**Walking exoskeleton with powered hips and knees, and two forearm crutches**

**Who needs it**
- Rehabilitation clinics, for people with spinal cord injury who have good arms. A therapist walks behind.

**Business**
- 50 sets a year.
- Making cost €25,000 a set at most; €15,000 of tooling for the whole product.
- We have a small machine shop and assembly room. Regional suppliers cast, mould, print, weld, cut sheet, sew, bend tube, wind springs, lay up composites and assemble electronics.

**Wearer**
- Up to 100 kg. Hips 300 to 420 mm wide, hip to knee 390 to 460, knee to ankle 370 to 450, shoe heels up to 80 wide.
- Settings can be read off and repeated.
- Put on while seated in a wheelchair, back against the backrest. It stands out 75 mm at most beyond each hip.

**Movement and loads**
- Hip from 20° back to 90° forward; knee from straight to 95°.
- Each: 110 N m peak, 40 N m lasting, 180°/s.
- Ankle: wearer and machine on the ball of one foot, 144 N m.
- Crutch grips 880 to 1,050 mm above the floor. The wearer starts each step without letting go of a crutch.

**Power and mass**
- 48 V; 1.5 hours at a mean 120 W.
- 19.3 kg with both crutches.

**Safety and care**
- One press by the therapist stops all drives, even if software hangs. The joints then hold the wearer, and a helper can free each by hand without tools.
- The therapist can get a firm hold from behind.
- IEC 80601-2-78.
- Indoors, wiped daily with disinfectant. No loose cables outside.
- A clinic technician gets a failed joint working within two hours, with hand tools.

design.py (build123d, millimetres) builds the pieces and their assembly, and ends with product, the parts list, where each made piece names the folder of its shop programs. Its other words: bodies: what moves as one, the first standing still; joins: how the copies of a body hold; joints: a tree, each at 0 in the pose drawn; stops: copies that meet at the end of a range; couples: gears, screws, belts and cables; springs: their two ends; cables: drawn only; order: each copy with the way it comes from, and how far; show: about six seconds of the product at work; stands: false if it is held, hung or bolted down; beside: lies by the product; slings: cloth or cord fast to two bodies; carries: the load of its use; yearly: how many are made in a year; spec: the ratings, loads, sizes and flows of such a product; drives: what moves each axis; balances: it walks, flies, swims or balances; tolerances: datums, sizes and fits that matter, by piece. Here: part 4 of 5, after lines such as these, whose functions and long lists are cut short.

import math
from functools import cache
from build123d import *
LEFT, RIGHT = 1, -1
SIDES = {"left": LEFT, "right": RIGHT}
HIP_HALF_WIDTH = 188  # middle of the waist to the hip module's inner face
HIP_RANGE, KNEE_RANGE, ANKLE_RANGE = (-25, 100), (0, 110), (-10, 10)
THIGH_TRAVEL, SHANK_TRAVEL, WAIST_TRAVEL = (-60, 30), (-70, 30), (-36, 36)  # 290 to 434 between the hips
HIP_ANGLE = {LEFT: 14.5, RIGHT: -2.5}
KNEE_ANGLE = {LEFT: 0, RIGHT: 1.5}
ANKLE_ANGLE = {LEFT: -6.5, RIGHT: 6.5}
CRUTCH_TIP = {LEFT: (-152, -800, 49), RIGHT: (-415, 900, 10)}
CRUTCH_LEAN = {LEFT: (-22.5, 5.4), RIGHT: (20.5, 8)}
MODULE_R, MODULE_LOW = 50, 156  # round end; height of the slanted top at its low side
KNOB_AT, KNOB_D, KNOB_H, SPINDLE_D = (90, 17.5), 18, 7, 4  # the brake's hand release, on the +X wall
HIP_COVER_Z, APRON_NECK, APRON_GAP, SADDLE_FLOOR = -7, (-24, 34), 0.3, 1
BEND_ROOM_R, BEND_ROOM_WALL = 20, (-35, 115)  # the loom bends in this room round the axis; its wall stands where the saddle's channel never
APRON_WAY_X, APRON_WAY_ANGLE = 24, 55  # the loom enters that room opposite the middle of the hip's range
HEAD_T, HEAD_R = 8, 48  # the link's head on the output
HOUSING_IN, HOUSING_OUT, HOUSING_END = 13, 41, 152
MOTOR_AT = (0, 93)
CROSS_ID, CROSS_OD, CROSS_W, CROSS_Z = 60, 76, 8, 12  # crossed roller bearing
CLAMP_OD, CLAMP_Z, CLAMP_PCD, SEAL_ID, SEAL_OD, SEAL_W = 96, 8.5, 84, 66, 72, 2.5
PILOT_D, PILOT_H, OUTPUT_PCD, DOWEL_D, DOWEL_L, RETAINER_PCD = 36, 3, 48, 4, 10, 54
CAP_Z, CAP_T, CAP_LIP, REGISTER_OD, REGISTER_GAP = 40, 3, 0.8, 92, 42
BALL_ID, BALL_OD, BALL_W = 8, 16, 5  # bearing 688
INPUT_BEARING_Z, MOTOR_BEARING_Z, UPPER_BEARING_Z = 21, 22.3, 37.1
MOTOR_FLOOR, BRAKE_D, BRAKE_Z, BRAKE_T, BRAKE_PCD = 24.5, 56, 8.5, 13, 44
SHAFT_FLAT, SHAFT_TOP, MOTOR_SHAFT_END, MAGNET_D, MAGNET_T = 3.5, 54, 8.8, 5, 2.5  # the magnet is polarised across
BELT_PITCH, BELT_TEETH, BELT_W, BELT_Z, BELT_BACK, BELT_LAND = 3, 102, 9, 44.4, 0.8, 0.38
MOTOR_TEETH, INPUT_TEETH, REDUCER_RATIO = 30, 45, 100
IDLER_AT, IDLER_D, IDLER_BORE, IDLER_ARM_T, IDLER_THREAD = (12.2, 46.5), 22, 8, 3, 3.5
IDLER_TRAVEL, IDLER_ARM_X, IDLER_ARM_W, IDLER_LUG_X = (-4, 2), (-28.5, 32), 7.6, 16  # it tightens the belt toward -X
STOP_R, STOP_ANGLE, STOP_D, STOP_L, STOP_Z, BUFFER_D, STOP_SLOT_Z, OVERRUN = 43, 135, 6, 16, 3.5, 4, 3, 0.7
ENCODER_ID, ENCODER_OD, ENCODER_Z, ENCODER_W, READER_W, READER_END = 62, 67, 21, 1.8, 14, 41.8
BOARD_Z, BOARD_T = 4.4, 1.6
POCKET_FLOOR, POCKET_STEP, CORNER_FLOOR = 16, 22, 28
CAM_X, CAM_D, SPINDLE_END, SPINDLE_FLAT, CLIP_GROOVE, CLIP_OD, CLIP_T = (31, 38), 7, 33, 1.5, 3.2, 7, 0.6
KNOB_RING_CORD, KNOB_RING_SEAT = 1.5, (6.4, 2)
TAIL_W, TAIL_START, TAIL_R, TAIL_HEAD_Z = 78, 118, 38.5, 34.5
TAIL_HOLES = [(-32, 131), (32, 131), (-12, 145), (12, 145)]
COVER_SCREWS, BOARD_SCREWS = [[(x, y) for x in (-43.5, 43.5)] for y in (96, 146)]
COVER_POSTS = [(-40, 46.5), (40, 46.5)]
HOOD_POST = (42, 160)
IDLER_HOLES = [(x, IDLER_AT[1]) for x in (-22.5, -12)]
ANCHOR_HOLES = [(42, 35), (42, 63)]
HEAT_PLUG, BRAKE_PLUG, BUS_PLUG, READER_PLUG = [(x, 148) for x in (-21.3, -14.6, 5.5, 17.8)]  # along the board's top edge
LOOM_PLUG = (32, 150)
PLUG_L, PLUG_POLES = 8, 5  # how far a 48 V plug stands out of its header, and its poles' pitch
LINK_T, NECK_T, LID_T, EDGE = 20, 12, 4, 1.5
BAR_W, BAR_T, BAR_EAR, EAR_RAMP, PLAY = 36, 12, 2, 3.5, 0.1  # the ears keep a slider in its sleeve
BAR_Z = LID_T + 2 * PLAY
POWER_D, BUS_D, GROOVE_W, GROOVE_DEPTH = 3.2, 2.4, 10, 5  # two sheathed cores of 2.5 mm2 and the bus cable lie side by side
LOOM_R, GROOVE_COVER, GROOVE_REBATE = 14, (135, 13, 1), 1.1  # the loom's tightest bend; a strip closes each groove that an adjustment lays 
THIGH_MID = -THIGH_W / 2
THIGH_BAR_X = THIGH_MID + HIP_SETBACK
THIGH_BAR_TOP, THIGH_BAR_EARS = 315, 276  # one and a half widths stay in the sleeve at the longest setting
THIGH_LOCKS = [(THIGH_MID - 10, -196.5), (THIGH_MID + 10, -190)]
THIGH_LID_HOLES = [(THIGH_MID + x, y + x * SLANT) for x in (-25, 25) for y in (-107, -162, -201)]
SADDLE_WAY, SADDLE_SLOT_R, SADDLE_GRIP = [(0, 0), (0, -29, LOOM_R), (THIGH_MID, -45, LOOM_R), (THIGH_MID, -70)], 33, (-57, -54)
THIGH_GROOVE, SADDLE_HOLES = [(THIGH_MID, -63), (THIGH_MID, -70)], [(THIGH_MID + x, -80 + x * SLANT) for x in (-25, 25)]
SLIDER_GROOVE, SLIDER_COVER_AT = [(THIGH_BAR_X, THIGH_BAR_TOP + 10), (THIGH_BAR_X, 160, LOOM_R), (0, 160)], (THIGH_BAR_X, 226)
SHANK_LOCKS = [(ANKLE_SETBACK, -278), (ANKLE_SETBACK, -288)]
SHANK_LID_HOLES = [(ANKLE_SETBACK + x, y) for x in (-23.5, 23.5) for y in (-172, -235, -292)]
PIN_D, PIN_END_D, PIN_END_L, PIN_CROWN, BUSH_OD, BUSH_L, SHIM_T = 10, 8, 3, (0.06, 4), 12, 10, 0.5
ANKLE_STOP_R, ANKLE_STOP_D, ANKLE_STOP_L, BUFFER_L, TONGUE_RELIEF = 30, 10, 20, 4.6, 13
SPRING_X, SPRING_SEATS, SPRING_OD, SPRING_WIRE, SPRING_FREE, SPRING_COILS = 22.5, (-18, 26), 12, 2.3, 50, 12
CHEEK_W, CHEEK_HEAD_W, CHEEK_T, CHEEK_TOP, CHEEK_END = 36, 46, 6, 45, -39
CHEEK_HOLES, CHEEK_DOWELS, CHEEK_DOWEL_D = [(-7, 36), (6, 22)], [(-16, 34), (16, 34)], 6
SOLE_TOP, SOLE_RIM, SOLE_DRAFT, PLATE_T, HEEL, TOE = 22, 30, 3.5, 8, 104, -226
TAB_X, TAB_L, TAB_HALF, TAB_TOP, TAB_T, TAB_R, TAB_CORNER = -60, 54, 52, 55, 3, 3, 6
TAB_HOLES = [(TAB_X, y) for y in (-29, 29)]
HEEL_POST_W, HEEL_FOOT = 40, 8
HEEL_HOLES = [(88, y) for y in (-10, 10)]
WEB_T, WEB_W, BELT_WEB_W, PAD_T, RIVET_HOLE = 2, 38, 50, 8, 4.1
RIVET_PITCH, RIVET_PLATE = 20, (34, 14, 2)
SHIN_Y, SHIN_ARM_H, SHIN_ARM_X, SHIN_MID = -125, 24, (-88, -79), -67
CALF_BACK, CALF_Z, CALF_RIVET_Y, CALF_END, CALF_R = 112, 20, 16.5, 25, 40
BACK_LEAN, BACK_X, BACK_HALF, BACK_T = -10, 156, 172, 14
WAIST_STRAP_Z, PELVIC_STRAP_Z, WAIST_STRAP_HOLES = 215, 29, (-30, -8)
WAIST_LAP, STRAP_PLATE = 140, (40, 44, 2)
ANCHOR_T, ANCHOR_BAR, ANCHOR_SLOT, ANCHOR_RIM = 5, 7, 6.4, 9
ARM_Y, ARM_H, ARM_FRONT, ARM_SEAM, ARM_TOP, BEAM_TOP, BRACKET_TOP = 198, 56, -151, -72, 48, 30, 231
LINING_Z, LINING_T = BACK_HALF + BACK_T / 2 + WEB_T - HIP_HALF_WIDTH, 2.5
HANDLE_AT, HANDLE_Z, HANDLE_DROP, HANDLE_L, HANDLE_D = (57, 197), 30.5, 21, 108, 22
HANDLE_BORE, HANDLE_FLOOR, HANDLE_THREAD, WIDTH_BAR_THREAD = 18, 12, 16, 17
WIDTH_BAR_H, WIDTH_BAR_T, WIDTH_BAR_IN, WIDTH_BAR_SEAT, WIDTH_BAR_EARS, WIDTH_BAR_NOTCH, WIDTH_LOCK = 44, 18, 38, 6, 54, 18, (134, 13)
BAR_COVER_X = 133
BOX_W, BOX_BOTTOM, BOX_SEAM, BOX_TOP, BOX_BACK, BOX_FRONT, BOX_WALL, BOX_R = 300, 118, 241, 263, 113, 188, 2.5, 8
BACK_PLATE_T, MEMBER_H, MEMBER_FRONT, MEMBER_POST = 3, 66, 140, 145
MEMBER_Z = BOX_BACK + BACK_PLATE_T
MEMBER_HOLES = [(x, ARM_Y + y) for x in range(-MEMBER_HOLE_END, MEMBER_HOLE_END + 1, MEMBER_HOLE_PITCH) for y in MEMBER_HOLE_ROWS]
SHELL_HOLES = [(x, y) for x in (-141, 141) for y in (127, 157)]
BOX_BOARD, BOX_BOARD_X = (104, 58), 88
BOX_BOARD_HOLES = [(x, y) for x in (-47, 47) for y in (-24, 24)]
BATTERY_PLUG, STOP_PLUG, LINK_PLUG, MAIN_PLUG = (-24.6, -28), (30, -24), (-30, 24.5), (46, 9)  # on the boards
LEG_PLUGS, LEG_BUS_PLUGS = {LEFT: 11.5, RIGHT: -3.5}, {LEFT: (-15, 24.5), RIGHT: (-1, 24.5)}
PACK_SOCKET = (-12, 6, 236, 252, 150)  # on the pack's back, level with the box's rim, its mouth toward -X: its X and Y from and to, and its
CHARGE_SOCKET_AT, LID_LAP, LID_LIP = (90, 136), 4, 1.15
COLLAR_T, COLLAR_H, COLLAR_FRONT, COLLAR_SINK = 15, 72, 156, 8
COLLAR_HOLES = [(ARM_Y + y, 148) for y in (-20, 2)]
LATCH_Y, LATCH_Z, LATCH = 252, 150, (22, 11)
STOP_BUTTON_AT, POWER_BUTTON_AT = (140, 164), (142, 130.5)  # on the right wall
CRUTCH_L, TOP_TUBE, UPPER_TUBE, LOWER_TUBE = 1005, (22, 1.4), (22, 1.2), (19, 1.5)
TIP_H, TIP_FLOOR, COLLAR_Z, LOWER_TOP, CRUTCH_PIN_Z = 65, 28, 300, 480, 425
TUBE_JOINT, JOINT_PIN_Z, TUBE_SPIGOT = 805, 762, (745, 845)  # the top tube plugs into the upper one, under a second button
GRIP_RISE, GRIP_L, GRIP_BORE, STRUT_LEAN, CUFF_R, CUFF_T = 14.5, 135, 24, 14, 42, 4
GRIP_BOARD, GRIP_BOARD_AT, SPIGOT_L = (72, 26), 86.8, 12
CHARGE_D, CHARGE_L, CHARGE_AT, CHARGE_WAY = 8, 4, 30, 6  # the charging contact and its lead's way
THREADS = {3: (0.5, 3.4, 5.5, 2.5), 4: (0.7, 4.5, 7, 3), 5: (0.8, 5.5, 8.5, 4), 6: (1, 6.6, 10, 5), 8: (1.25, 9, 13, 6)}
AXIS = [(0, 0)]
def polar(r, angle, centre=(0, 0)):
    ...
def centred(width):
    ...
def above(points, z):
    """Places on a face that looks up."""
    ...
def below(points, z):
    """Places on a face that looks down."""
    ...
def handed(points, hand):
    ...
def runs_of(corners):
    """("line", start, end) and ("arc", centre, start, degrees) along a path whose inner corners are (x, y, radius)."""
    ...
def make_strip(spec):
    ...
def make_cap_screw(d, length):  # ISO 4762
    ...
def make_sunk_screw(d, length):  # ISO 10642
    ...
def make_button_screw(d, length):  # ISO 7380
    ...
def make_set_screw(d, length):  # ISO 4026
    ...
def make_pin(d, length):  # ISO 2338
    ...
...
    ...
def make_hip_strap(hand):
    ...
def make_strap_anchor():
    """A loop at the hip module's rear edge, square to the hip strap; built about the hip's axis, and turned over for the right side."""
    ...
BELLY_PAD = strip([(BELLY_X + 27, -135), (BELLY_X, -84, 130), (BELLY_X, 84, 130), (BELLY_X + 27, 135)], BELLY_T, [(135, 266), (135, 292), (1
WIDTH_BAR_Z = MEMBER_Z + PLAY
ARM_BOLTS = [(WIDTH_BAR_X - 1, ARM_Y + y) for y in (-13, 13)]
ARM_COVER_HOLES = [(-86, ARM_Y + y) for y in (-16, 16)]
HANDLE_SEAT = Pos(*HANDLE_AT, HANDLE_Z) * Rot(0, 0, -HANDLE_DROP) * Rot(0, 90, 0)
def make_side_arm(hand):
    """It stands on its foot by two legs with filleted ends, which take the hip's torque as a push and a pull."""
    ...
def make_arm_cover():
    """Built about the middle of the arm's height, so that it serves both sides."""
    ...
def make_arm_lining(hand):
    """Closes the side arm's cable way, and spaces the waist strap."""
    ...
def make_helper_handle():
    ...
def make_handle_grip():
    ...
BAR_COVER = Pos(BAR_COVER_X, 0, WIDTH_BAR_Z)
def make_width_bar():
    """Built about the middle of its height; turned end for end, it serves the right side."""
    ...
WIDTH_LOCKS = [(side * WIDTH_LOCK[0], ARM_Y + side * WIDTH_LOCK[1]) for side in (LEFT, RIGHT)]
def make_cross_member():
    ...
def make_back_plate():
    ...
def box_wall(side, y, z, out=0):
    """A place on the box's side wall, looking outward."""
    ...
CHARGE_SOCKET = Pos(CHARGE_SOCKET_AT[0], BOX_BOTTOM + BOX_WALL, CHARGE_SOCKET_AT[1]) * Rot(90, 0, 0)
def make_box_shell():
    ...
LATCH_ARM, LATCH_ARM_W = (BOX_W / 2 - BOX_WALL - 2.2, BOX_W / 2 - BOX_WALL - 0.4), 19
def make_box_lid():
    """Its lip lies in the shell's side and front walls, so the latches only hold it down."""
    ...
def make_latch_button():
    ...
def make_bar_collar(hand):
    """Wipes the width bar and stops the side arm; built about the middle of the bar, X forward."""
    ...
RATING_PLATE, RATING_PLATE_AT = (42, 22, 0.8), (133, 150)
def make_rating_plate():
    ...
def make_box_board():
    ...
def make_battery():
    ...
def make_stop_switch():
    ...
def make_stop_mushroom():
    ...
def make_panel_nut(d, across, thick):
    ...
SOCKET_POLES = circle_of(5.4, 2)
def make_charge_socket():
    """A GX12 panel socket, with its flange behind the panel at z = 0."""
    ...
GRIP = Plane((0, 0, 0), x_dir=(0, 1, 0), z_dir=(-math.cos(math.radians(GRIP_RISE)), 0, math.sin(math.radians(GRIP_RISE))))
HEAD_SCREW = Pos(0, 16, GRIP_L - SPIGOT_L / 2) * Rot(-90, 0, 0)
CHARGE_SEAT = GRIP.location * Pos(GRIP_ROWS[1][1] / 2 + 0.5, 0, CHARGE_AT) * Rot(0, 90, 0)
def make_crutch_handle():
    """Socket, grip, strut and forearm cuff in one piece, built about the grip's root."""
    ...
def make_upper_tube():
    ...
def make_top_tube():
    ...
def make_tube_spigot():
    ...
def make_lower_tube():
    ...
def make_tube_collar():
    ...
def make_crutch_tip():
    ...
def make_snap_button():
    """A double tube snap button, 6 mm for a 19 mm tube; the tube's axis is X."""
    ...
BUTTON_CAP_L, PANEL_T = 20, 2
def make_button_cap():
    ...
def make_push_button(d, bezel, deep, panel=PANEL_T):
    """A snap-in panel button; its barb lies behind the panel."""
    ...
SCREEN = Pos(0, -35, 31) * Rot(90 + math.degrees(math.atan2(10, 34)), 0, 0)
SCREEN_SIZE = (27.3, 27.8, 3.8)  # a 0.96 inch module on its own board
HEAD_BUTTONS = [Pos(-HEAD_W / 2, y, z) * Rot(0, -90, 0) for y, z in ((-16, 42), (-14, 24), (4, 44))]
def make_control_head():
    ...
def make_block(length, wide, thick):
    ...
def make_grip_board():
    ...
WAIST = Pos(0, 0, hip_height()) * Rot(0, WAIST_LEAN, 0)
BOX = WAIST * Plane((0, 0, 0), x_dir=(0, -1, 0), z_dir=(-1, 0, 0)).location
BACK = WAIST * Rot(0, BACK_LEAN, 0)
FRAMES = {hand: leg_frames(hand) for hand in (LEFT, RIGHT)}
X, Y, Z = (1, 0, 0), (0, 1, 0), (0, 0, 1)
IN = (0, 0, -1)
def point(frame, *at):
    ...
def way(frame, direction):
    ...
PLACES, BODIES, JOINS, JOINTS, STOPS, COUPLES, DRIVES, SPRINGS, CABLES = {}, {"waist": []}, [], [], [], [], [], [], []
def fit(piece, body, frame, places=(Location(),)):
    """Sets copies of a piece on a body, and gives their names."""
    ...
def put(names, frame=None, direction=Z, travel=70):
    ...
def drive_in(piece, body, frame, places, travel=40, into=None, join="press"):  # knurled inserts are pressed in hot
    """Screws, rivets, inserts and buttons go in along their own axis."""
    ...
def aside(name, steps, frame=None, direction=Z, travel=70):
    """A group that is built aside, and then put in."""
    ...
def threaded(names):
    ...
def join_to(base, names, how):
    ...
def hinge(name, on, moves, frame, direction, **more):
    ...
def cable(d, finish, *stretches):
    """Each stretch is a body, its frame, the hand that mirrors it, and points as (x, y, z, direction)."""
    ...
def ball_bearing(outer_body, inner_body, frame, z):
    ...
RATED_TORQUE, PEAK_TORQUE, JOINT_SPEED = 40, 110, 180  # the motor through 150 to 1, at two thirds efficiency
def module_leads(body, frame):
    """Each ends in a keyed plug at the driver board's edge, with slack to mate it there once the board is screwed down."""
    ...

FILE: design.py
def joint_module(name, fixed, moving, frame, output, high, flexion, span):
    """One drive on the body fixed, which turns the body moving; high is the hand of its covers. Gives its steps before and after its tail is bolted on, and those of its inner cover."""
    motor_body, input_body, release_body = f"{name} motor", f"{name} input", f"{name} brake release"
    motor = frame * Pos(*MOTOR_AT)
    fast = motor * Rot(0, 0, pulley_phase(MOTOR_AT, MOTOR_TEETH))
    slow = frame * Rot(0, 0, pulley_phase(AXIS[0], INPUT_TEETH))
    stop_side = frame * Rot(0, 0, 45 * high - 45)
    housing, flange = fit("Module housing", fixed, frame), fit("Output flange", moving, output)
    clamp, seal = fit("Clamp ring", fixed, stop_side), fit("Output seal", fixed, frame)
    pin = fit("Stop pin", fixed, stop_side * Pos(*STOP_PIN_AT, STOP_Z))  # the floor of the link's slot keeps it in
    dowel = fit("Output dowel", moving, output * Pos(*OUTPUT_DOWEL[0], HEAD_T - DOWEL_L / 2))
    flex_dowel = fit("Flexspline dowel", moving, output * Pos(*FLEX_DOWEL, FLANGE_TOP - FLEX_DOWEL_L))
    retainer, ring, reader = fit("Bearing retainer", moving, output), fit("Output encoder ring", moving, output), fit("Output encoder reader", fixed, frame)
    flexspline, wave, shaft = fit("Flexspline", moving, output), fit("Wave generator", input_body, slow), fit("Input shaft", input_body, slow)
    stator, rotor, spindle = fit("Motor stator", fixed, motor), fit("Motor rotor", motor_body, fast), fit("Motor shaft", motor_body, fast)
    magnet = fit("Encoder magnet", motor_body, fast * Pos(0, 0, MOTOR_SHAFT_END + MAGNET_SINK - MAGNET_T))
    small, large, belt = fit("Motor pulley", motor_body, fast), fit("Input pulley", input_body, slow), fit("Timing belt", fixed, frame)
    idler, release = frame * Pos(*IDLER_AT), frame * RELEASE
    brake, cam, knob = fit("Brake body", fixed, motor), fit("Brake release cam", release_body, release), fit("Release knob", release_body, release)
    clip = fit("Knob clip", release_body, release * Pos(0, 0, CLIP_Z))
    for base, names, how in ((knob, clip, "snap"), (clamp, seal, "press"), (housing, pin, "press"), (flange, dowel + flex_dowel, "press"), (retainer, ring, "glue"), (housing, reader + stator, "glue"), (shaft, wave, "glue"), (spindle, rotor + magnet, "glue")):
        join_to(base, names, how)
    drive = [
        put(housing), put(reader, frame),
        put(fit("Output bearing outer ring", fixed, frame) + fit("Output bearing inner ring", moving, output), frame, IN),
        *aside(f"{name} flange", [put(flange), put(dowel, frame, IN), put(flex_dowel, frame)], frame, IN), put(clamp, frame, IN),
        drive_in("Sunk screw M3x10", fixed, frame, below(CLAMP_HOLES, CLAMP_Z)),
        put(seal, frame, IN), put(pin, frame, IN),
        *aside(f"{name} retainer", [put(retainer), put(ring, frame)], frame),
        drive_in("Sunk screw M3x6", moving, output, above(RETAINER_HOLES, RETAINER_TOP)),
        put(flexspline, frame), drive_in("Flexspline screw, thread lock", moving, output, above(FLEX_HOLES, FLANGE_TOP)),
        put(ball_bearing(moving, input_body, frame, INPUT_BEARING_Z), frame),
        put(fit("Circular spline", fixed, frame), frame),
        *aside(f"{name} wave generator", [put(shaft), put(wave, frame), put(ball_bearing(fixed, input_body, frame, UPPER_BEARING_Z), frame)], frame),
        put(fit("Cover O-ring", fixed, frame * Pos(0, 0, CAP_Z + O_RING_ROOM / 2)), frame),
        put(fit("Reducer cover", fixed, frame), frame),
        drive_in("Sunk screw M3x16", fixed, frame, above(SPLINE_HOLES, CAP_TOP)),
        put(stator, frame), put(brake + cam + fit("Brake disc", motor_body, fast), frame, IN),
        drive_in("Cap screw M3x8", fixed, motor, above(BRAKE_HOLES, MOTOR_FLOOR)),
        put(fit("Knob O-ring", fixed, release * Pos(0, 0, MODULE_R - KNOB_RING_SEAT[1] / 2)), release, Z, 20), put(knob, release, Z, 30), put(clip, frame, IN, 20),
        put(ball_bearing(fixed, motor_body, motor, MOTOR_BEARING_Z), frame),
        *aside(f"{name} rotor", [put(spindle), put(rotor, frame), put(ball_bearing(fixed, motor_body, motor, UPPER_BEARING_Z), frame)], frame),
        put(magnet, frame, IN), put(fit("Motor cap", fixed, motor), frame),
        drive_in("Sunk screw M3x10", fixed, motor, above(MOTOR_CAP_HOLES, CAP_TOP)),
        put(small + large, frame),
        drive_in("Pulley set screw", motor_body, fast, [PULLEY_SCREW], 25), drive_in("Pulley set screw", input_body, slow, [PULLEY_SCREW], 25),
        put(fit("Idler spring", fixed, frame * Pos(IDLER_LUG_X, IDLER_AT[1], IDLER_SPRING_Z) * Rot(0, 90, 0)), frame),
        put(fit("Idler arm", fixed, frame * Pos(0, IDLER_AT[1], HOUSING_OUT)), frame),
        drive_in("Cap screw M3x8", fixed, frame, above(IDLER_HOLES, IDLER_Z)),
        put(fit("Idler stud", fixed, idler) + fit("Idler roller", fixed, idler), frame),
        {"put": belt, "in_place": "wound"}]
    kind = "A" if high > 0 else "B"
    cover, oval = fit(f"Outer cover {kind}", fixed, frame), fit(f"Belt cover {kind}", fixed, frame)
    join_to(cover, oval, "glue")
    hood_post = handed([HOOD_POST], high)
    shell = [put(cover), put(oval, frame), drive_in("Insert M3", fixed, frame, below(COVER_POSTS, POCKET_FLOOR) + below(hood_post, HOUSING_IN), 20, cover)]
    if "knee" in name:
        horn = fit(f"Knee horn {kind}", fixed, frame)
        join_to(cover, horn, "glue")
        shell.append(put(horn, frame, Y))
    covers = [
        drive_in("Tail screw", fixed, frame, above(TAIL_HOLES, TAIL_HEAD_Z)),
        *aside(f"{name} cover", shell, frame),
        drive_in("Sunk screw M3x8", fixed, frame, below(COVER_POSTS, HOUSING_IN)),
        put(fit("Driver board", fixed, frame * Pos(0, 0, BOARD_Z)), frame, IN),
        drive_in("Button screw M3x6", fixed, frame, below(BOARD_SCREWS, BOARD_Z))]
    inner, face, screw_l = (f"Inner cover {kind}", 0, 12) if "knee" in name else (f"Hip cover {kind}", HIP_COVER_Z, 20)
    closing = [put(fit(inner, fixed, frame), frame, IN), drive_in(f"Sunk screw M3x{screw_l}", fixed, frame, below(COVER_SCREWS, face)), drive_in("Cap screw M3x8", fixed, frame, below(hood_post, HOUSING_IN - 3))]
    hinge(name, fixed, moving, frame, flexion, range=span)
    hinge(input_body, fixed, input_body, frame, flexion)
    hinge(motor_body, fixed, motor_body, motor, flexion)
    hinge(release_body, fixed, release_body, release * Pos(0, 0, CAM_X[0]), Z, holds_by=brake + cam)
    COUPLES.append({"follows": input_body, "drive": name, "ratio": -REDUCER_RATIO, "between": wave + flexspline, "unit": True})
    COUPLES.append({"follows": motor_body, "drive": input_body, "between": small + large, "belt": belt[0]})
    DRIVES.append({"joint": name, "by": stator + rotor, "rated": RATED_TORQUE, "peak": PEAK_TORQUE, "speed": JOINT_SPEED, "brake": True})
    module_leads(fixed, frame)
    return drive, covers, closing, pin


def link_on(link, name, body, frame, stops, hand, span, pin):
    """A link with its two stop buffers, bolted to a module's output."""
    buffers = fit("Stop buffer", body, frame, above(handed(buffer_places(stops), hand), STOP_SLOT_Z))
    join_to(link, buffers, "glue")
    STOPS.extend({"joint": name, "at": at, "between": pin + [buffer]} for at, buffer in zip(span, buffers[::1 if "hip" in name else -1]))
    return [put(link), put(buffers, frame)], drive_in("Output screw, thread lock", body, frame, below(OUTPUT_HOLES, 0))


def adjuster(name, on, moves, frame, direction, travel, piece, places, d, length, tapped_body, clamped):
    """A slide that is set by hand and locked by screws through it."""
    steps, out = [], {}
    for k, place in enumerate(places):
        lock = f"{name} lock {k + 1}"
        steps.append(drive_in(piece, lock, frame, [place]))
        out[lock] = 360 * round(length / THREADS[d][0] + 1)
        JOINTS.append({"name": lock, "type": "screw", "on": tapped_body, "moves": lock, "at": point(frame * place, 0, 0, 0), "axis": way(frame * place, Z), "pitch": THREADS[d][0], "range": [0, out[lock]], "comes_out": True})
    # the screws also pin the slide, in a row of holes
    JOINTS.append({"name": name, "type": "slide", "on": on, "moves": moves, "at": point(frame * places[0], 0, 0, -10), "axis": way(frame, direction), "range": list(travel), "after": out, "holds_by": clamped})
    return steps


def riveted(body, seat):
    """A strap's end under a plate and two rivets; the seat lies on the strap."""
    return [put(fit("Rivet plate", body, seat), seat, Z, 8), drive_in("Rivet 4x7", body, seat, above(RIVET_PLATE_HOLES, RIVET_PLATE[2]), 12)]


def foot(side, hand):
    body, frames = f"{side} foot", FRAMES[hand]
    sole, title = frames["sole"], side.title()
    plate, stirrup, rubber = fit(f"{title} foot plate", body, sole), fit("Stirrup", body, frames["foot"]), fit(f"{title} sole", body, sole)
    bush = fit("Ankle bush", body, frames["foot"] * Pos(0, 0, BAR_MID - BUSH_L / 2))
    stop = fit("Ankle stop pin", body, frames["foot"] * Pos(*ANKLE_STOP_AT, BAR_MID - ANKLE_STOP_L / 2))
    shims = fit("Thrust shim", body, frames["foot"], [Pos(0, 0, TONGUE_Z[0] - SHIM_T), Pos(0, 0, TONGUE_Z[1])])
    strap, flap, pad = [fit(piece, body, sole * INSTEP_FRAME) for piece in ("Instep strap", "Instep flap", "Instep pad")]  # the flap closes on the strap by hook and loop
    for base, names, how in ((stirrup, bush + stop, "press"), (plate, rubber, "glue"), (strap, pad, "glue")):
        join_to(base, names, how)
    return [
        put(stirrup), put(bush, frames["foot"]), put(stop, frames["foot"]), put(shims[:1], frames["foot"], IN, 10), put(shims[1:], frames["foot"], Z, 10),
        drive_in("Cap screw M3x6", body, frames["foot"], LOWER_PEGS, 50),
        put(plate, sole, (0, hand, 0.4), 60),
        drive_in("Sunk screw M5x16", body, sole, above([(x, hand * y) for x, y in PLATE_HOLES], PLATE_TOP)),
        put(fit("Heel stop", body, sole), sole),
        drive_in("Button screw M5x16", body, sole, above(HEEL_HOLES, PLATE_TOP + HEEL_FOOT), 70),
        put(fit("Instep bracket", body, sole), sole, IN), drive_in("Button screw M4x8", body, sole, below(TAB_HOLES, SOLE_TOP - TAB_T)),
        threaded(strap), put(pad, sole * INSTEP_FRAME, Z, 90), threaded(flap),
        *[step for s in (-1, 1) for step in riveted(body, sole * Pos(TAB_X, s * (TAB_HALF + WEB_T), TAB_RIVETS[0][1]) * Rot(-90 * s, 0, 0))],
        put(rubber, sole, IN)], stop


def lower_leg(side, hand):
    """The ankle, with the foot pinned to the shank slider between its two springs."""
    body, frame = f"{side} ankle", FRAMES[hand]["ankle"]
    slider = fit("Shank slider", body, frame)
    faces = [Pos(0, 0, BAR_Z) * Rot(0, 180, 0), Pos(0, 0, BAR_Z + BAR_T)]
    cheeks = fit("Ankle cheek", body, frame, faces)
    pin = fit("Ankle pin", body, frame * Pos(0, 0, BAR_Z - PIN_END_L))
    dowels = fit("Cheek dowel", body, frame, above(CHEEK_DOWELS, BAR_Z - CHEEK_T))
    join_to(slider, dowels, "press")
    springs = []
    for x in (-SPRING_X, SPRING_X):
        lower, upper = [Vector(hand * p.X, p.Y, p.Z) for p in spring_ends(ANKLE_ANGLE[hand], x)]
        along = (upper - lower).normalized()
        springs += fit("Ankle spring, long" if (upper - lower).length > SPRING_SEATS[1] - SPRING_SEATS[0] else "Ankle spring, short", body, frame * Plane(lower + along * 0.3, z_dir=along).location)
        SPRINGS.append({"copy": springs[-1], "from": [f"{side} foot", point(frame, *lower)], "to": [body, point(frame, *upper)]})
    foot_steps, stop = foot(side, hand)
    span = [angle - ANKLE_ANGLE[hand] for angle in ANKLE_RANGE]
    hinge(body, body, f"{side} foot", frame, (0, 0, -hand), range=span, holds_by="load")
    steps = [put(slider), drive_in("Cap screw M3x6", body, frame, UPPER_PEGS, 30), put(dowels, frame), put(springs, frame, (0, -1, 0), 30), *aside(f"{side} foot", foot_steps, frame, (0, -1, 0)), put(pin, frame)]
    for cheek, face, which in zip(cheeks, faces, ("inner", "outer")):
        seat = frame * face
        buffers = fit("Stop buffer", body, seat, above(buffer_places(ANKLE_STOPS, ANKLE_STOP_R, ANKLE_STOP_D), 0))
        join_to([cheek], buffers, "glue")
        steps += [*aside(f"{side} {which} cheek", [put([cheek]), put(buffers, seat, IN)], seat, Z, 15),
                  drive_in("Sunk screw M5x16", body, seat, above(CHEEK_HOLES, CHEEK_T), 20), drive_in("Ankle pin screw", body, seat, above(AXIS, CHEEK_T), 15)]
    STOPS.extend({"joint": body, "at": at, "between": stop + [buffer]} for at, buffer in zip(span, buffers[::-hand]))
    return steps, slider


def shin_cuff(side, hand):
    body, shank = f"{side} shank", FRAMES[hand]["shank"]
    arm, frame = shank * Pos(0, SHIN_Y, 0) * Rot(-90, 90 - 90 * hand, 0), shank * shin_frame(hand)
    shell, pad, backing = fit("Shin shell", body, frame), fit("Shin pad", body, frame), fit("Shell backing", body, frame * BACKING)
    inner = frame * Pos(0, 0, CALF_Z) * Rot(0, 90 - 90 * hand, 0)  # the short strap lies on the leg's inner side
    strap, tab = [fit(piece, body, inner * Pos(0, 0, -CALF_Z)) for piece in ("Calf strap", "Calf buckle strap")]
    buckle = fit("Strap buckle 38", body, inner * buckle_place(CALF_RUNS, -1))
    join_to(shell, pad + backing, "glue")
    join_to(buckle, strap + tab, "tie")  # both go round a bar; the short one is stitched to itself
    rivets = [step for s in (-1, 1) for step in riveted(body, frame * Pos(s * (CALF_HALF + WEB_T / 2), CALF_RIVETS[0][0], CALF_Z) * Rot(0, 90 * s, 0))]
    cuff = [put(shell), put(backing, frame, (0, -1, 0), 20), *aside(f"{side} calf buckle", [put(buckle), threaded(tab)], inner, X, 20), threaded(strap), *rivets, put(pad, frame, Z, 150)]
    return [put(fit("Shin arm", body, arm), arm, (-1, 0, 0)), drive_in("Cap screw M5x25", body, arm, [place * Pos(0, 0, -SHIN_ARM_SINK) for place in SHIN_ARM_ROOT], 60),
            *aside(f"{side} shin cuff", cuff, shank, IN, 40), drive_in("Shin shell screw", body, arm, SHIN_ARM_HOLES)]


def thigh_cuff(side, hand):
    body, thigh = f"{side} thigh", FRAMES[hand]["thigh"]
    frame, middle = thigh * cuff_frame(hand), thigh * Pos(hand * THIGH_MID, 0, 0)
    bracket, band, strap = fit("Cuff bracket", body, middle), fit("Thigh band", body, frame), fit("Thigh strap", body, frame)
    pad, tab = fit("Thigh pad", body, frame), fit("Thigh strap tab", body, frame)
    buckle = fit("Strap buckle 38", body, frame * buckle_place(runs_of(CUFF_PATH), -1))
    join_to(strap, tab, "sew")
    join_to(buckle, strap, "tie")
    join_to(strap, pad + band, "glue")
    return [put(bracket, thigh, IN, 30), drive_in("Button screw M4x16", body, middle, CUFF_SCREWS, 30),
            *aside(f"{side} thigh cuff", [put(buckle), threaded(strap), put(band, frame)], frame, (0, -1, 0), 20),
            drive_in("Sunk screw M5x12", body, frame, BAND_SCREWS, 20), put(pad, frame, (1, 1, 0), 20), put(tab, frame, (-1, -1, 0), 20)]


def leg(side, hand):
    """From the width bar to the sole; gives its steps, and the bar and arm."""
    hip, thigh, knee, shank = [f"{side} {part}" for part in ("hip", "thigh", "knee", "shank")]
    frames, title = FRAMES[hand], side.title()
    hip_span = [angle - HIP_ANGLE[hand] for angle in HIP_RANGE]
    knee_span = [angle - KNEE_ANGLE[hand] for angle in KNEE_RANGE]
    hip_drive, hip_covers, hip_closing, hip_pin = joint_module(hip, hip, thigh, frames["hip"], frames["thigh"], -hand, (0, 0, -hand), hip_span)
    knee_drive, knee_covers, knee_closing, knee_pin = joint_module(knee, knee, shank, frames["knee"], frames["shank"], hand, (0, 0, hand), knee_span)
    thigh_link, shank_link = fit(f"{title} thigh link", thigh, frames["thigh"]), fit(f"{title} shank link", shank, frames["shank"])
    thigh_steps, thigh_bolts = link_on(thigh_link, hip, thigh, frames["thigh"], HIP_STOPS, hand, hip_span, hip_pin)
    shank_steps, shank_bolts = link_on(shank_link, knee, shank, frames["shank"], KNEE_STOPS, hand, knee_span, knee_pin)
    thigh_slider = fit(f"{title} thigh slider", knee, frames["knee"])
    slider_cover = fit("Groove cover", knee, frames["knee"] * Pos(hand * SLIDER_COVER_AT[0] - SLIDER_COVER_AT[0], 0) * SLIDER_COVER)
    ankle_steps, shank_slider = lower_leg(side, hand)
    for name, travel, between in ((f"{thigh} length", THIGH_TRAVEL, thigh_slider + thigh_link), (f"{shank} length", SHANK_TRAVEL, shank_slider + shank_link)):
        STOPS.extend({"joint": name, "at": at, "between": between} for at in travel)
    down = (0, -1, 0)
    below_knee = [
        *knee_drive, put(thigh_slider, frames["knee"], IN), put(slider_cover, frames["knee"], IN, 20), *knee_covers, *knee_closing,
        *aside(f"{shank} link", shank_steps, frames["shank"], IN), shank_bolts,
        *aside(f"{side} ankle", ankle_steps, frames["shank"], IN),
        put(fit(f"{title} shank lid", shank, frames["shank"]), frames["shank"], IN),
        drive_in("Sunk screw M3x10", shank, frames["shank"], below(handed(SHANK_LID_HOLES, hand), 0)),
        *adjuster(f"{shank} length", shank, f"{side} ankle", frames["shank"], down, SHANK_TRAVEL, "Length lock screw", above(handed(SHANK_LOCKS, hand), LINK_T), 5, 12, f"{side} ankle", shank_slider + shank_link),
        *shin_cuff(side, hand)]
    frame = frames["hip"]
    across = BOX * Pos(0, ARM_Y, 0) * Rot(0, 0, 90 - 90 * hand)
    arm, bar, bar_cover = fit(f"{title} side arm", hip, frame), fit("Width bar", hip, across), fit("Groove cover", hip, across * BAR_COVER)
    cover = fit("Arm cover", hip, frame * Pos(0, ARM_Y, 0) * Rot(0, 0, 90 - 90 * hand))
    seat = frame * Rot(0, 90 - 90 * hand, 0) * Pos(0, 0, HANDLE_Z * (hand - 1)) * HANDLE_SEAT
    handle, grip = fit("Helper handle", hip, seat), fit("Handle grip", hip, seat)
    for base, names in ((handle, grip), (thigh_slider, slider_cover), (bar, bar_cover)):
        join_to(base, names, "glue")
    steps = [
        *hip_drive, put(arm, frame, IN), *hip_covers,
        put(fit("Strap anchor", hip, frame * Pos(0, 0, ANCHOR_Z) * Rot(0, 90 - 90 * hand, 0)), frame, IN),
        drive_in("Button screw M5x14", hip, frame, below(handed(ANCHOR_HOLES, hand), HOUSING_IN - ANCHOR_T)),
        put(bar, frame, IN), drive_in("Cap screw M8x25", hip, frame, above(handed(ARM_BOLTS, hand), BEAM_TOP)), put(bar_cover, across, IN, 10),
        *aside(f"{side} arm cover", [put(cover), drive_in("Insert M3", hip, frame, below(handed(ARM_COVER_HOLES, hand), BEAM_TOP), 30, cover)], frame),
        drive_in("Cap screw M3x8", hip, frame, below(handed(ARM_COVER_HOLES, hand), BEAM_TOP - 3)),
        put(handle, seat), drive_in("Cap screw M8x25", hip, seat, [Pos(0, 0, HANDLE_FLOOR)], 130), put(grip, seat, Z, 120),
        *aside(f"{thigh} link", thigh_steps, frames["thigh"], IN), thigh_bolts,
        put(fit(f"{title} loom saddle", thigh, frames["thigh"]), frames["thigh"], IN, 15),
        drive_in("Sunk screw M3x12", thigh, frames["thigh"], below(handed(SADDLE_HOLES, hand), HIP_COVER_Z), 15), *hip_closing,
        *aside(f"{side} lower leg", below_knee, frames["thigh"], IN),
        put(fit(f"{title} thigh lid", thigh, frames["thigh"]), frames["thigh"], IN),
        drive_in("Sunk screw M3x10", thigh, frames["thigh"], below(handed(THIGH_LID_HOLES, hand), 0)),
        *adjuster(f"{thigh} length", thigh, knee, frames["thigh"], down, THIGH_TRAVEL, "Length lock screw", above(handed(THIGH_LOCKS, hand), LINK_T), 5, 12, knee, thigh_slider + thigh_link),
        *thigh_cuff(side, hand)]
    looms(side, hand)
    return steps, bar, arm


def beside(stretch, by):
    """The stretch that runs this far to the left of another."""
    *on, points = stretch
    return *on, [(*(Vector(x, y, z) + Vector(-to[1], to[0]).normalized() * by), to) for x, y, z, to in points]


def poles(stretch):
    return [beside(stretch, by) for by in centred(PLUG_POLES)]


def loom(starts, ends, *stretches):
    """The two 48 V cores and the bus cable, side by side in the same grooves, each from plug to plug."""
    for d, lane, start, end in zip((POWER_D, POWER_D, BUS_D), (-3, 0.3, 3.2), starts, ends):
        cable(d, "black rubber", start, *[beside(stretch, lane) for stretch in stretches], end)


def along_groove(corners, z):
    """A cable's points where a groove's bends begin and end."""
    lines = [(start, end, (*tuple((end - start).normalized())[:2], 0)) for _, start, end in runs_of(corners)[::2]]
    return [(p.X, p.Y, z, to) for start, end, to in lines for p in (start, end)][1:-1]

def looms(side, hand):
    """From the power board to the hip's driver and on to the knee's. The loom crosses the hip's axis between two channels, so it bends there and doesn't slide.

    The slack of the waist's width lies in the box, and that of the thigh's length in the horn.
    """
    hip, thigh, knee = [(f"{side} {part}", FRAMES[hand][part], hand) for part in ("hip", "thigh", "knee")]
    box, down, inward, (plug_x, plug_y), (bus_x, bus_y) = ("waist", BOX, hand), (0, -1, 0), (-1, 0, 0), (LOOM_PLUG[0], LOOM_PLUG[1] + PLUG_L), (BUS_PLUG[0], BUS_PLUG[1] + 5)
    covered, in_apron, on_link = (GROOVE_DEPTH + GROOVE_REBATE) / 2, (APRON_ROOF - SADDLE_FLOOR) / 2, -POWER_D / 2 - 0.05
    in_bar, in_slider = WIDTH_BAR_Z + covered, HOUSING_IN + covered
    power_z, bus_z, level = BOARD_Z + BOARD_T + 2.6, BOARD_Z + BOARD_T + 2, MEMBER_POST + BOARD_T + 2.6
    away, (lead_x, lead_y) = (-hand, 0, 0), on_board(LEFT, LEG_BUS_PLUGS[hand])
    starts = [*poles((*box, [(hand * (BOX_BOARD_X - BOX_BOARD[0] / 2 - out), ARM_Y + LEG_PLUGS[hand], level, away) for out in (0, PLUG_L)])),
              (*box, [(hand * lead_x, lead_y, level + 3.1, (-hand, 0, 1)), (hand * (lead_x - 14), lead_y + hand, level + 8.5, away), (hand * 32, 204 + 13 * hand, level + 7, (-hand, hand - 1.2, 0))])]
    slack = {LEFT: [(4, 214, 151, away), (-11, 202, 143, (0, -1, -0.8)), (5, 196, 126, (1, 0, -0.6))],
             RIGHT: [(-13, 176, 150, (0.2, -1, 0)), (3, 160, 150, away), (19, 176, 148, (0, 1, -0.3)), (19, 192, 133, (0.3, 0.5, -1))]}
    ends = [*poles((*hip, [(-plug_x, y, power_z, down) for y in (ARM_Y - 16, LOOM_PLUG[1])])), (*hip, [(-bus_x, 176, bus_z, down), (-bus_x, bus_y, bus_z, down)])]
    loom(starts, ends, (*box, slack[hand]), (hip[0], BOX, hand, [(WIDTH_BAR_IN + 4, ARM_Y, in_bar, X), (BAR_COVER_X - GROOVE_COVER[0] / 2, ARM_Y, in_bar, X), (HIP_HALF_WIDTH + HOUSING_IN - 4, ARM_Y, in_bar, X)]),
         (*hip, [(10.5 - in_bar, ARM_Y, 22.5, X), (-68, ARM_Y, 16.5, (1, 0, -0.2)), (-47, ARM_Y, 10.5, (1, 0, -0.2))]))
    starts = [*poles((*hip, [(*LOOM_PLUG, power_z, Y), (plug_x, plug_y, power_z, Y), (plug_x, 180, 7, Y), (17, 195, 3, inward)])), (*hip, [(bus_x, bus_y, bus_z, Y), (22, 178, 7, Y), (14, 187, 3, inward)])]
    ends = [*poles((*knee, [(34, 171, 14, (-0.25, -1, -0.8)), (plug_x, plug_y, power_z, down), (*LOOM_PLUG, power_z, down)])), (*knee, [(27, 168, 11.5, (-1, -0.4, -0.4)), (bus_x, bus_y, bus_z, down)])]
    loom(starts, ends, (*hip, [(2, 179, -1.5, down), (2, 165, -2.6, down), (APRON_WAY_X, 85, in_apron, down), *along_groove(APRON_WAY, in_apron), (*polar(BEND_ROOM_R, APRON_WAY_ANGLE), in_apron, (*polar(-1, APRON_WAY_ANGLE), 0))]),
         (*thigh, [*along_groove(SADDLE_WAY, in_apron)[:-1], (THIGH_MID, SADDLE_GRIP[1], on_link, down), (THIGH_MID, SADDLE_GRIP[0] - 2, on_link, down), (THIGH_MID, -84, BAR_Z + covered, down)]),
         (*knee, [(THIGH_BAR_X, THIGH_BAR_TOP, in_slider, down), *along_groove(SLIDER_GROOVE, in_slider), (SLIDER_GROOVE[-1][0], SLIDER_GROOVE[-1][1], in_slider, X),
                  (20.6, 184, 37, Y), (30, 197, 30, (1, 0, -0.8)), (39, 185, 22.5, (-0.15, -1, -0.25))]))


def on_board(side, place):
    return side * BOX_BOARD_X + place[0], ARM_Y + place[1]


def front_box(legs):
    """The cross-member takes both legs, then the box closes round it."""
    member, plate, shell, lid = [fit(piece, "waist", BOX) for piece in ("Cross-member", "Back plate", "Box shell", "Box lid")]
    steps = [put(member)]
    for piece, side in (("Power board", LEFT), ("Main board", RIGHT)):
        seat = BOX * Pos(side * BOX_BOARD_X, ARM_Y, MEMBER_POST)
        steps += [put(fit(piece, "waist", seat), BOX), drive_in("Cap screw M3x6", "waist", seat, above(BOX_BOARD_HOLES, BOARD_T))]
    for side, (leg_steps, _, _) in legs.items():
        steps += aside(f"{side} leg", leg_steps, BOX, IN, 60)
    steps += [put(plate, BOX, IN, 30), drive_in("Sunk screw M4x12", "waist", BOX, below(MEMBER_HOLES, BOX_BACK))]
    button, charge = box_wall(RIGHT, *STOP_BUTTON_AT), BOX * CHARGE_SOCKET
    label = box_wall(LEFT, *RATING_PLATE_AT)
    plate_copy = fit("Rating plate", "waist", BOX * label)
    join_to(shell, plate_copy, "glue")
    casing = [put(shell), drive_in("Insert M3", "waist", BOX, below(SHELL_HOLES, MEMBER_Z), 20, shell), put(plate_copy, BOX * label),
              put(fit("Stop button switch", "waist", BOX * button) + fit("Stop button mushroom", "waist", BOX * button), BOX * button),
              put(fit("Stop button nut", "waist", BOX * button * Pos(0, 0, -BOX_WALL - 3)), BOX * button, IN, 40),
              put(fit("Charging socket", "waist", charge), charge, IN, 20), put(fit("Charging socket nut", "waist", charge * Pos(0, 0, BOX_WALL)), charge, Z, 20),
              drive_in("Power button", "waist", BOX, [box_wall(RIGHT, *POWER_BUTTON_AT)], 30, shell, "snap")]
    steps += [*aside("box", casing, BOX, Z, 100), drive_in("Sunk screw M3x8", "waist", BOX, below(SHELL_HOLES, BOX_BACK))]
    for (side, hand), lock in zip(SIDES.items(), WIDTH_LOCKS):
        _, bar, arm = legs[side]
        wall = BOX * Plane((hand * BOX_W / 2, ARM_Y, 0), x_dir=Z, z_dir=(hand, 0, 0)).location
        collar = fit(f"{side.title()} bar collar", "waist", wall)
        steps += [put(collar, BOX), drive_in("Tapping screw 2.9x13", "waist", BOX, [box_wall(hand, y, z, COLLAR_T - COLLAR_SINK) for y, z in COLLAR_HOLES], 25),
                  *adjuster(f"{side} width", "waist", f"{side} hip", BOX, (hand, 0, 0), WAIST_TRAVEL, "Width lock screw", below([lock], BOX_BACK), 6, 30, "waist", bar + plate)]
        STOPS.extend({"joint": f"{side} width", "at": at, "between": between} for at, between in zip(WAIST_TRAVEL, (arm + collar, bar + member)))
    buttons = fit("Latch button", "waist", BOX, [box_wall(hand, LATCH_Y, LATCH_Z, LATCH_ARM[1] - BOX_W / 2) for hand in (LEFT, RIGHT)])
    belly = fit("Belly pad", "waist", WAIST)
    join_to(lid, buttons, "glue")
    join_to(shell, lid, "snap")
    join_to(plate, belly, "glue")  # hook and loop, which frees the back plate's screws
    board = MEMBER_POST + BOARD_T
    (mouth, _, low, _, back), (plug_x, plug_y), down = PACK_SOCKET, on_board(LEFT, BATTERY_PLUG), (0, -1, 0)

    def from_pack(y, z, lane):
        """Out of the pack's plug, which is pulled with the lid off before the pack is lifted, and down between the boards."""
        return [(mouth, low + y, back + z, (-1, 0, 0)), (lane, low - 12, back + z - 5, down), (lane, 168, back + z - 6, down)]

    for colour, apart in (("red", -1), ("black", 1)):  # 2.5 mm2 each
        cable(3.4, f"{colour} rubber", ("waist", BOX, 1, [*from_pack(4.5 + 2 * apart, 5, -26 - 2 * apart), (-2, 141 - 2 * apart, 149, X), (42, 141 - 2 * apart, 150, X), (plug_x + 3.6 * apart, plug_y - 6, board + 4, Y), (plug_x + 3.6 * apart, plug_y + 9, board + 4, Y)]))
    for apart, (pole, _) in zip((-1, 1), SOCKET_POLES):
        y, z = POWER_BUTTON_AT
        cable(1.4, "blue rubber", ("waist", BOX, 1, [*from_pack(10.5, 5 + 1.5 * apart, -31.5), (-52, 134, 136 + apart, (-1, 0, -0.2)), (-BOX_W / 2 + 16, y, z + apart, (-1, 0, 0))]))
        x, z = CHARGE_SOCKET_AT
        cable(1.6, "orange rubber", ("waist", BOX, 1, [*from_pack(13.5, 5 + 1.5 * apart, -33.7), (-8, 134, 137 + apart, X), (x - 14, 142 + apart, 132, X), (x + pole, BOX_BOTTOM + BOX_WALL + 10, z, down)]))
    cable(3, "yellow rubber", ("waist", BOX, 1, [(-BOX_W / 2 + 34, *STOP_BUTTON_AT, X), (-84, 143, 153, (1, 0, -0.7)), (-56, 146, 142, X), (60, 146, 142, X), (100, 150, 150, (1, 0.5, 0.3)), (*on_board(LEFT, STOP_PLUG), board + 5.7, (0, 1, -0.8))]))
    cable(3, "grey rubber", ("waist", BOX, 1, [(*on_board(LEFT, LINK_PLUG), board + 4, (-1, 0, 1)), (10, ARM_Y + 22, board + 10, (-1, 0, 0)), (*on_board(RIGHT, MAIN_PLUG), board + 4, (-1, 0, -1))]))
    return steps + [put(fit("Battery", "waist", BOX), BOX, Y, 100),
                    *aside("lid", [put(lid), put(buttons[:1], BOX, X, 20), put(buttons[1:], BOX, (-1, 0, 0), 20)], BOX, Y), put(belly, BOX, IN, 40)]


def back_support():
    pad, right, left, pelvic = [fit(piece, "waist", BACK) for piece in ("Back support", "Right waist strap", "Left waist strap", "Pelvic strap")]
    buckles = fit("Strap buckle 50", "waist", BACK * Pos(0, 0, PELVIC_STRAP_Z), [buckle_place(hip_run(hand), -hand) for hand in SIDES.values()])
    sewn = [put(pad), put(right, BACK, X, 250), put(left, BACK, X, 250), *aside("pelvic strap", [put(buckles), threaded(pelvic)], BACK, X, 100)]
    join_to(pad, right + pelvic, "glue")
    join_to(right, left, "sew")  # hook and loop
    join_to(pelvic, buckles, "tie")
    linings, screws = [], []
    for (side, hand), buckle in zip(SIDES.items(), buckles):
        strap = fit(f"{side.title()} hip strap", "waist", BACK)
        join_to([buckle], strap, "tie")
        screws.append(threaded(strap))
        frame = FRAMES[hand]["hip"]
        linings.append(put(fit(f"{side.title()} arm lining", f"{side} hip", frame), frame, IN, 12))
        clamp = frame * Rot(0, 0, -hand * BACK_LEAN) * Pos(hand * sum(WAIST_STRAP_HOLES) / 2, WAIST_STRAP_Z, LINING_Z - WEB_T) * Rot(180, 0, 0)
        screws += [put(fit("Strap plate", f"{side} hip", clamp), clamp, Z, 20), drive_in("Button screw M4x35", f"{side} hip", clamp, above(STRAP_PLATE_HOLES, STRAP_PLATE[2]))]
    return [*linings, *aside("back support", sewn, BACK, X, 250), *screws]


def crutch(side, hand):
    """Held in the wearer's hand; it talks to the main board by radio."""
    body = "waist"  # nothing joins it to the frame, and its length stays as set
    frame = Pos(*CRUTCH_TIP[hand]) * Rot(*CRUTCH_LEAN[hand], 0)
    root = frame * Pos(0, 0, CRUTCH_L)
    grip = root * GRIP.location
    mouth, seat = grip * Pos(0, 0, GRIP_L), grip * Plane((0, BOARD_T / 2, GRIP_BOARD_AT), x_dir=Z, z_dir=(0, -1, 0)).location
    top, spigot, upper, lower, tip = [fit(f"Crutch {piece}", body, frame) for piece in ("top tube", "spigot", "upper tube", "lower tube", "tip")]
    handle, collar = fit("Crutch handle", body, root), fit("Crutch collar", body, frame * Pos(0, 0, COLLAR_Z))
    pin, joint_pin = [fit("Tube snap button", body, frame * Pos(0, 0, z) * Rot(0, 90 * leaf, 0)) for z, leaf in ((CRUTCH_PIN_Z, -1), (JOINT_PIN_Z, 1))]
    board, cell = fit("Crutch board", body, seat), fit("Crutch cell", body, seat)
    for base, names, how in ((top, handle + spigot, "glue"), (upper, collar, "glue"), (lower, tip, "press"), (lower, pin, "snap"), (spigot, joint_pin, "snap"), (board, cell, "glue")):
        join_to(base, names, how)
    head = fit("Button cap" if hand == LEFT else "Control head", body, mouth)
    ends = [(0, -3, GRIP_BOARD_AT + 33, Z), (0, 0, GRIP_L + 2, Z)]
    if hand == LEFT:
        controls = [drive_in("Red button", body, mouth, [Pos(0, 0, BUTTON_CAP_L)], 30, head, "snap")]
        cable(1.6, "red rubber", (body, grip, 1, [ends[0], (0, 0, GRIP_L + BUTTON_CAP_L - 14, Z)]))
    else:
        controls = [drive_in("Thumb button", body, mouth, HEAD_BUTTONS, 30, head, "snap"), drive_in("Screen", body, mouth, [SCREEN], 20, head, "glue")]
        cable(1.6, "grey rubber", (body, grip, 1, ends), (body, mouth * SCREEN, 1, [(0, 0, -SCREEN_SIZE[2], Z)]))
        for place in HEAD_BUTTONS:
            cable(1.2, "red rubber", (body, grip, 1, ends), (body, mouth * place, 1, [(0, 0, -10, Z)]))
    cable(1.2, "red rubber", (body, seat, 1, [(16, 0, -2.5, X), (24, 0, 0, Z)]))
    cable(1.6, "black rubber", (body, seat, 1, [(13, 4.6, BOARD_T + 3.5, (-1, 0, 0.3))]), (body, grip, 1, [(0, -2.8, GRIP_BOARD_AT - GRIP_BOARD[0] / 2 - 3, IN), (-1, 0, CHARGE_AT + 6, IN)]), (body, root * CHARGE_SEAT, 1, [(0, 0, -CHARGE_L - 4, Z), (0, 0, -CHARGE_L, Z)]))
    return aside(f"{side} crutch", [
        put(top), *aside(f"{side} crutch spigot", [put(spigot), put(joint_pin, frame, IN)], frame, IN), put(upper, frame, IN), put(collar, frame, IN), put(handle, frame, Z, 90), drive_in("Charging contact", body, root, [CHARGE_SEAT], 20, handle, "glue"),
        *aside(f"{side} crutch leg", [put(lower), put(pin, frame, Z, 100), put(tip, frame, IN)], frame, IN, 200),
        *aside(f"{side} crutch board", [put(board), put(cell, seat, IN)], grip, Z, 110), *aside(f"{side} crutch head", [put(head), *controls], grip),
        drive_in("Tapping screw 2.2x6.5", body, grip, [HEAD_SCREW * Pos(0, 0, -2.2)], 20)], frame, (0, -hand, 0))


ORDER = front_box({side: leg(side, hand) for side, hand in SIDES.items()}) + back_support()
FRAME_COPIES = len(BODIES["waist"])
ORDER += crutch("left", LEFT) + crutch("right", RIGHT)
BESIDE = BODIES["waist"][FRAME_COPIES:]


def copies(piece, shape):
    return [place * shape for place in PLACES[piece]]


if __name__ == "__main__":
    assembly = Compound(children=[
        *copies("Module housing", make_housing()),  # Module housing
        *copies("Output flange", make_output_flange()),  # Output flange
        *copies("Bearing retainer", make_retainer()),  # Bearing retainer
        *copies("Clamp ring", make_clamp_ring()),  # Clamp ring
        *copies("Reducer cover", make_reducer_cover()),  # Reducer cover
        *copies("Motor cap", make_motor_cap()),  # Motor cap
        *copies("Input shaft", make_input_shaft()),  # Input shaft
        *copies("Motor shaft", make_motor_shaft()),  # Motor shaft
        *copies("Idler arm", make_idler_arm()),  # Idler arm
        *copies("Idler spring", make_idler_spring()),  # Idler spring
        *copies("Release knob", make_release_knob()),  # Release knob
        *copies("Driver board", make_driver_board()),  # Driver board
        *copies("Outer cover A", make_outer_cover(1)),  # Outer cover A
        *copies("Outer cover B", make_outer_cover(-1)),  # Outer cover B
        *copies("Belt cover A", make_belt_cover(1)),  # Belt cover A
        *copies("Belt cover B", make_belt_cover(-1)),  # Belt cover B
        *copies("Inner cover A", make_knee_cover(1)),  # Inner cover A
        *copies("Inner cover B", make_knee_cover(-1)),  # Inner cover B
        *copies("Hip cover A", make_hip_cover(1)),  # Hip cover A
        *copies("Hip cover B", make_hip_cover(-1)),  # Hip cover B
        *copies("Knee horn A", make_knee_horn(1)),  # Knee horn A
        *copies("Knee horn B", make_knee_horn(-1)),  # Knee horn B
        *copies("Circular spline", make_circular_spline()),  # Circular spline
        *copies("Flexspline", make_flexspline()),  # Flexspline
        *copies("Wave generator", make_wave_generator()),  # Wave generator
        *copies("Output bearing outer ring", make_ring(68.4, CROSS_OD, CROSS_W, CROSS_Z)),  # Output bearing outer ring
        *copies("Output bearing inner ring", make_ring(CROSS_ID, 67.6, CROSS_W, CROSS_Z)),  # Output bearing inner ring
        *copies("Output seal", make_ring(SEAL_ID - 0.3, SEAL_OD + 0.2, SEAL_W, CLAMP_Z)),  # Output seal
        *copies("Cover O-ring", make_o_ring(O_RING_ID, O_RING_CORD)),  # Cover O-ring
        *copies("Ball bearing outer ring", make_ring(11.1, BALL_OD, BALL_W)),  # Ball bearing outer ring
        *copies("Ball bearing inner ring", make_ring(BALL_ID, 10.6, BALL_W)),  # Ball bearing inner ring
        *copies("Motor stator", make_stator()),  # Motor stator
        *copies("Motor rotor", make_rotor()),  # Motor rotor
        *copies("Brake body", make_brake_body()),  # Brake body
        *copies("Brake disc", make_brake_disc()),  # Brake disc
        *copies("Brake release cam", make_brake_cam()),  # Brake release cam
        *copies("Knob O-ring", make_o_ring(SPINDLE_D, KNOB_RING_CORD)),  # Knob O-ring
        *copies("Knob clip", make_e_clip()),  # Knob clip
        *copies("Output encoder ring", make_ring(ENCODER_ID, ENCODER_OD, ENCODER_W, ENCODER_Z)),  # Output encoder ring
        *copies("Output encoder reader", make_encoder_reader()),  # Output encoder reader
        *copies("Encoder magnet", make_pin(MAGNET_D, MAGNET_T)),  # Encoder magnet
        *copies("Motor pulley", make_pulley(MOTOR_TEETH, True)),  # Motor pulley
        *copies("Input pulley", make_pulley(INPUT_TEETH, False)),  # Input pulley
        *copies("Timing belt", make_belt()),  # Timing belt
        *copies("Idler stud", make_idler_stud()),  # Idler stud
        *copies("Idler roller", make_ring(IDLER_BORE + 0.05, IDLER_D, BELT_W + 0.1, BELT_Z - 0.05)),  # Idler roller
        *copies("Stop pin", make_pin(STOP_D + 0.012, STOP_L)),  # Stop pin
        *copies("Output dowel", make_pin(DOWEL_D + 0.012, DOWEL_L)),  # Output dowel
        *copies("Flexspline dowel", make_pin(DOWEL_D + 0.012, FLEX_DOWEL_L)),  # Flexspline dowel
        *copies("Stop buffer", make_pin(BUFFER_D, BUFFER_L)),  # Stop buffer
        *copies("Left thigh link", make_thigh_link(LEFT)),  # Left thigh link
        *copies("Right thigh link", make_thigh_link(RIGHT)),  # Right thigh link
        *copies("Left thigh lid", make_thigh_lid(LEFT)),  # Left thigh lid
        *copies("Right thigh lid", make_thigh_lid(RIGHT)),  # Right thigh lid
        *copies("Left loom saddle", make_loom_saddle(LEFT)),  # Left loom saddle
        *copies("Right loom saddle", make_loom_saddle(RIGHT)),  # Right loom saddle
        *copies("Left thigh slider", make_thigh_slider(LEFT)),  # Left thigh slider
        *copies("Right thigh slider", make_thigh_slider(RIGHT)),  # Right thigh slider
        *copies("Groove cover", make_groove_cover()),  # Groove cover
        *copies("Left shank link", make_shank_link(LEFT)),  # Left shank link
        *copies("Right shank link", make_shank_link(RIGHT)),  # Right shank link
        *copies("Left shank lid", make_shank_lid(LEFT)),  # Left shank lid
        *copies("Right shank lid", make_shank_lid(RIGHT)),  # Right shank lid
        *copies("Shank slider", make_shank_slider()),  # Shank slider
        *copies("Ankle cheek", make_ankle_cheek()),  # Ankle cheek
        *copies("Stirrup", make_stirrup()),  # Stirrup
        *copies("Ankle spring, long", make_ankle_spring(-SPRING_X)),  # Ankle spring, long
        *copies("Ankle spring, short", make_ankle_spring(SPRING_X)),  # Ankle spring, short
        *copies("Ankle pin", make_ankle_pin()),  # Ankle pin
        *copies("Ankle bush", make_ring(PIN_D + 0.04, BUSH_OD + 0.04, BUSH_L)),  # Ankle bush
        *copies("Thrust shim", make_thrust_shim()),  # Thrust shim
        *copies("Ankle stop pin", make_pin(ANKLE_STOP_D + 0.014, ANKLE_STOP_L)),  # Ankle stop pin
        *copies("Cheek dowel", make_pin(CHEEK_DOWEL_D + 0.012, BAR_T + 2 * CHEEK_T)),  # Cheek dowel
        *copies("Left foot plate", make_foot_plate(LEFT)),  # Left foot plate
        *copies("Right foot plate", make_foot_plate(RIGHT)),  # Right foot plate
        *copies("Instep bracket", make_instep_bracket()),  # Instep bracket
        *copies("Strap plate", make_strap_plate()),  # Strap plate
        *copies("Rivet plate", make_rivet_plate()),  # Rivet plate
        *copies("Strap anchor", make_strap_anchor()),  # Strap anchor
        *copies("Left waist strap", make_waist_strap(LEFT)),  # Left waist strap
        *copies("Right waist strap", make_waist_strap(RIGHT)),  # Right waist strap
        *copies("Left sole", make_sole(LEFT)),  # Left sole
        *copies("Right sole", make_sole(RIGHT)),  # Right sole
        *copies("Heel stop", make_heel_stop()),  # Heel stop
        *copies("Cuff bracket", make_cuff_bracket()),  # Cuff bracket
        *copies("Thigh band", make_thigh_band()),  # Thigh band
        *copies("Shell backing", make_shell_backing()),  # Shell backing
        *copies("Shin shell", make_shin_shell()),  # Shin shell
        *copies("Shin arm", make_shin_arm()),  # Shin arm
        *copies("Instep strap", make_strip(INSTEP_STRAP)),  # Instep strap
        *copies("Instep flap", make_strip(INSTEP_FLAP)),  # Instep flap
        *copies("Thigh strap", make_strip(THIGH_STRAP)),  # Thigh strap
        *copies("Calf strap", make_strip(CALF_STRAP)),  # Calf strap
        *copies("Calf buckle strap", make_strip(CALF_TAB)),  # Calf buckle strap
        *copies("Pelvic strap", make_strip(pelvic_strap())),  # Pelvic strap
        *copies("Left hip strap", make_hip_strap(LEFT)),  # Left hip strap
        *copies("Right hip strap", make_hip_strap(RIGHT)),  # Right hip strap
        *copies("Thigh strap tab", make_strip(THIGH_TAB)),  # Thigh strap tab

        *copies("Instep pad", make_strip(INSTEP_PAD)),  # Instep pad
        *copies("Thigh pad", make_strip(THIGH_PAD)),  # Thigh pad
        *copies("Shin pad", make_strip(SHIN_PAD)),  # Shin pad
        *copies("Back support", make_strip(BACK_SUPPORT)),  # Back support
        *copies("Belly pad", make_strip(BELLY_PAD)),  # Belly pad
        *copies("Strap buckle 38", make_buckle(WEB_W)),  # Strap buckle 38
        *copies("Strap buckle 50", make_buckle(BELT_WEB_W)),  # Strap buckle 50
        *copies("Left side arm", make_side_arm(LEFT)),  # Left side arm
        *copies("Right side arm", make_side_arm(RIGHT)),  # Right side arm
        *copies("Left arm lining", make_arm_lining(LEFT)),  # Left arm lining
        *copies("Right arm lining", make_arm_lining(RIGHT)),  # Right arm lining
        *copies("Left bar collar", make_bar_collar(LEFT)),  # Left bar collar
        *copies("Right bar collar", make_bar_collar(RIGHT)),  # Right bar collar
        *copies("Arm cover", make_arm_cover()),  # Arm cover
        *copies("Helper handle", make_helper_handle()),  # Helper handle
        *copies("Handle grip", make_handle_grip()),  # Handle grip
        *copies("Width bar", make_width_bar()),  # Width bar
        *copies("Cross-member", make_cross_member()),  # Cross-member
        *copies("Back plate", make_back_plate()),  # Back plate
        *copies("Box shell", make_box_shell()),  # Box shell
        *copies("Box lid", make_box_lid()),  # Box lid
        *copies("Latch button", make_latch_button()),  # Latch button
        *copies("Rating plate", make_rating_plate()),  # Rating plate
        *copies("Power board", make_box_board()),  # Power board
        *copies("Main board", make_box_board()),  # Main board
        *copies("Battery", make_battery()),  # Battery
        *copies("Stop button switch", make_stop_switch()),  # Stop button switch
        *copies("Stop button mushroom", make_stop_mushroom()),  # Stop button mushroom
        *copies("Power button", make_push_button(12, 15, 16, BOX_WALL)),  # Power button
        *copies("Charging contact", make_ring(0, CHARGE_D, CHARGE_L, -CHARGE_L)),  # Charging contact
        *copies("Stop button nut", make_panel_nut(16, 19, 3)),  # Stop button nut
        *copies("Charging socket", make_charge_socket()),  # Charging socket
        *copies("Charging socket nut", make_panel_nut(12, 14, 2)),  # Charging socket nut
        *copies("Crutch handle", make_crutch_handle()),  # Crutch handle
        *copies("Crutch top tube", make_top_tube()),  # Crutch top tube
        *copies("Crutch spigot", make_tube_spigot()),  # Crutch spigot
        *copies("Crutch upper tube", make_upper_tube()),  # Crutch upper tube
        *copies("Crutch lower tube", make_lower_tube()),  # Crutch lower tube
        *copies("Crutch collar", make_tube_collar()),  # Crutch collar
        *copies("Crutch tip", make_crutch_tip()),  # Crutch tip
        *copies("Tube snap button", make_snap_button()),  # Tube snap button
        *copies("Button cap", make_button_cap()),  # Button cap
        *copies("Control head", make_control_head()),  # Control head
        *copies("Crutch board", make_grip_board()),  # Crutch board
        *copies("Red button", make_push_button(16, 28, 14)),  # Red button
        *copies("Thumb button", make_push_button(10, 13, 10)),  # Thumb button
        *copies("Screen", make_block(*SCREEN_SIZE)),  # Screen
        *copies("Crutch cell", make_block(32, 12, 4)),  # Crutch cell
        *copies("Tail screw", make_cap_screw(6, 20)),  # Tail screw
        *copies("Flexspline screw, thread lock", make_cap_screw(5, 14)),  # Flexspline screw, thread lock
        *copies("Output screw, thread lock", make_sunk_screw(5, 16)),  # Output screw, thread lock
        *copies("Length lock screw", make_button_screw(5, 12)),  # Length lock screw
        *copies("Width lock screw", make_button_screw(6, 30)),  # Width lock screw
        *copies("Ankle pin screw", make_button_screw(5, 10)),  # Ankle pin screw
        *copies("Shin shell screw", make_button_screw(4, 16)),  # Shin shell screw
        *copies("Pulley set screw", make_set_screw(3, 6)),  # Pulley set screw
        *copies("Cap screw M3x6", make_cap_screw(3, 6)),  # Cap screw M3x6
        *copies("Cap screw M3x8", make_cap_screw(3, 8)),  # Cap screw M3x8
        *copies("Cap screw M5x25", make_cap_screw(5, 25)),  # Cap screw M5x25
        *copies("Cap screw M8x25", make_cap_screw(8, 25)),  # Cap screw M8x25
        *copies("Sunk screw M3x6", make_sunk_screw(3, 6)),  # Sunk screw M3x6
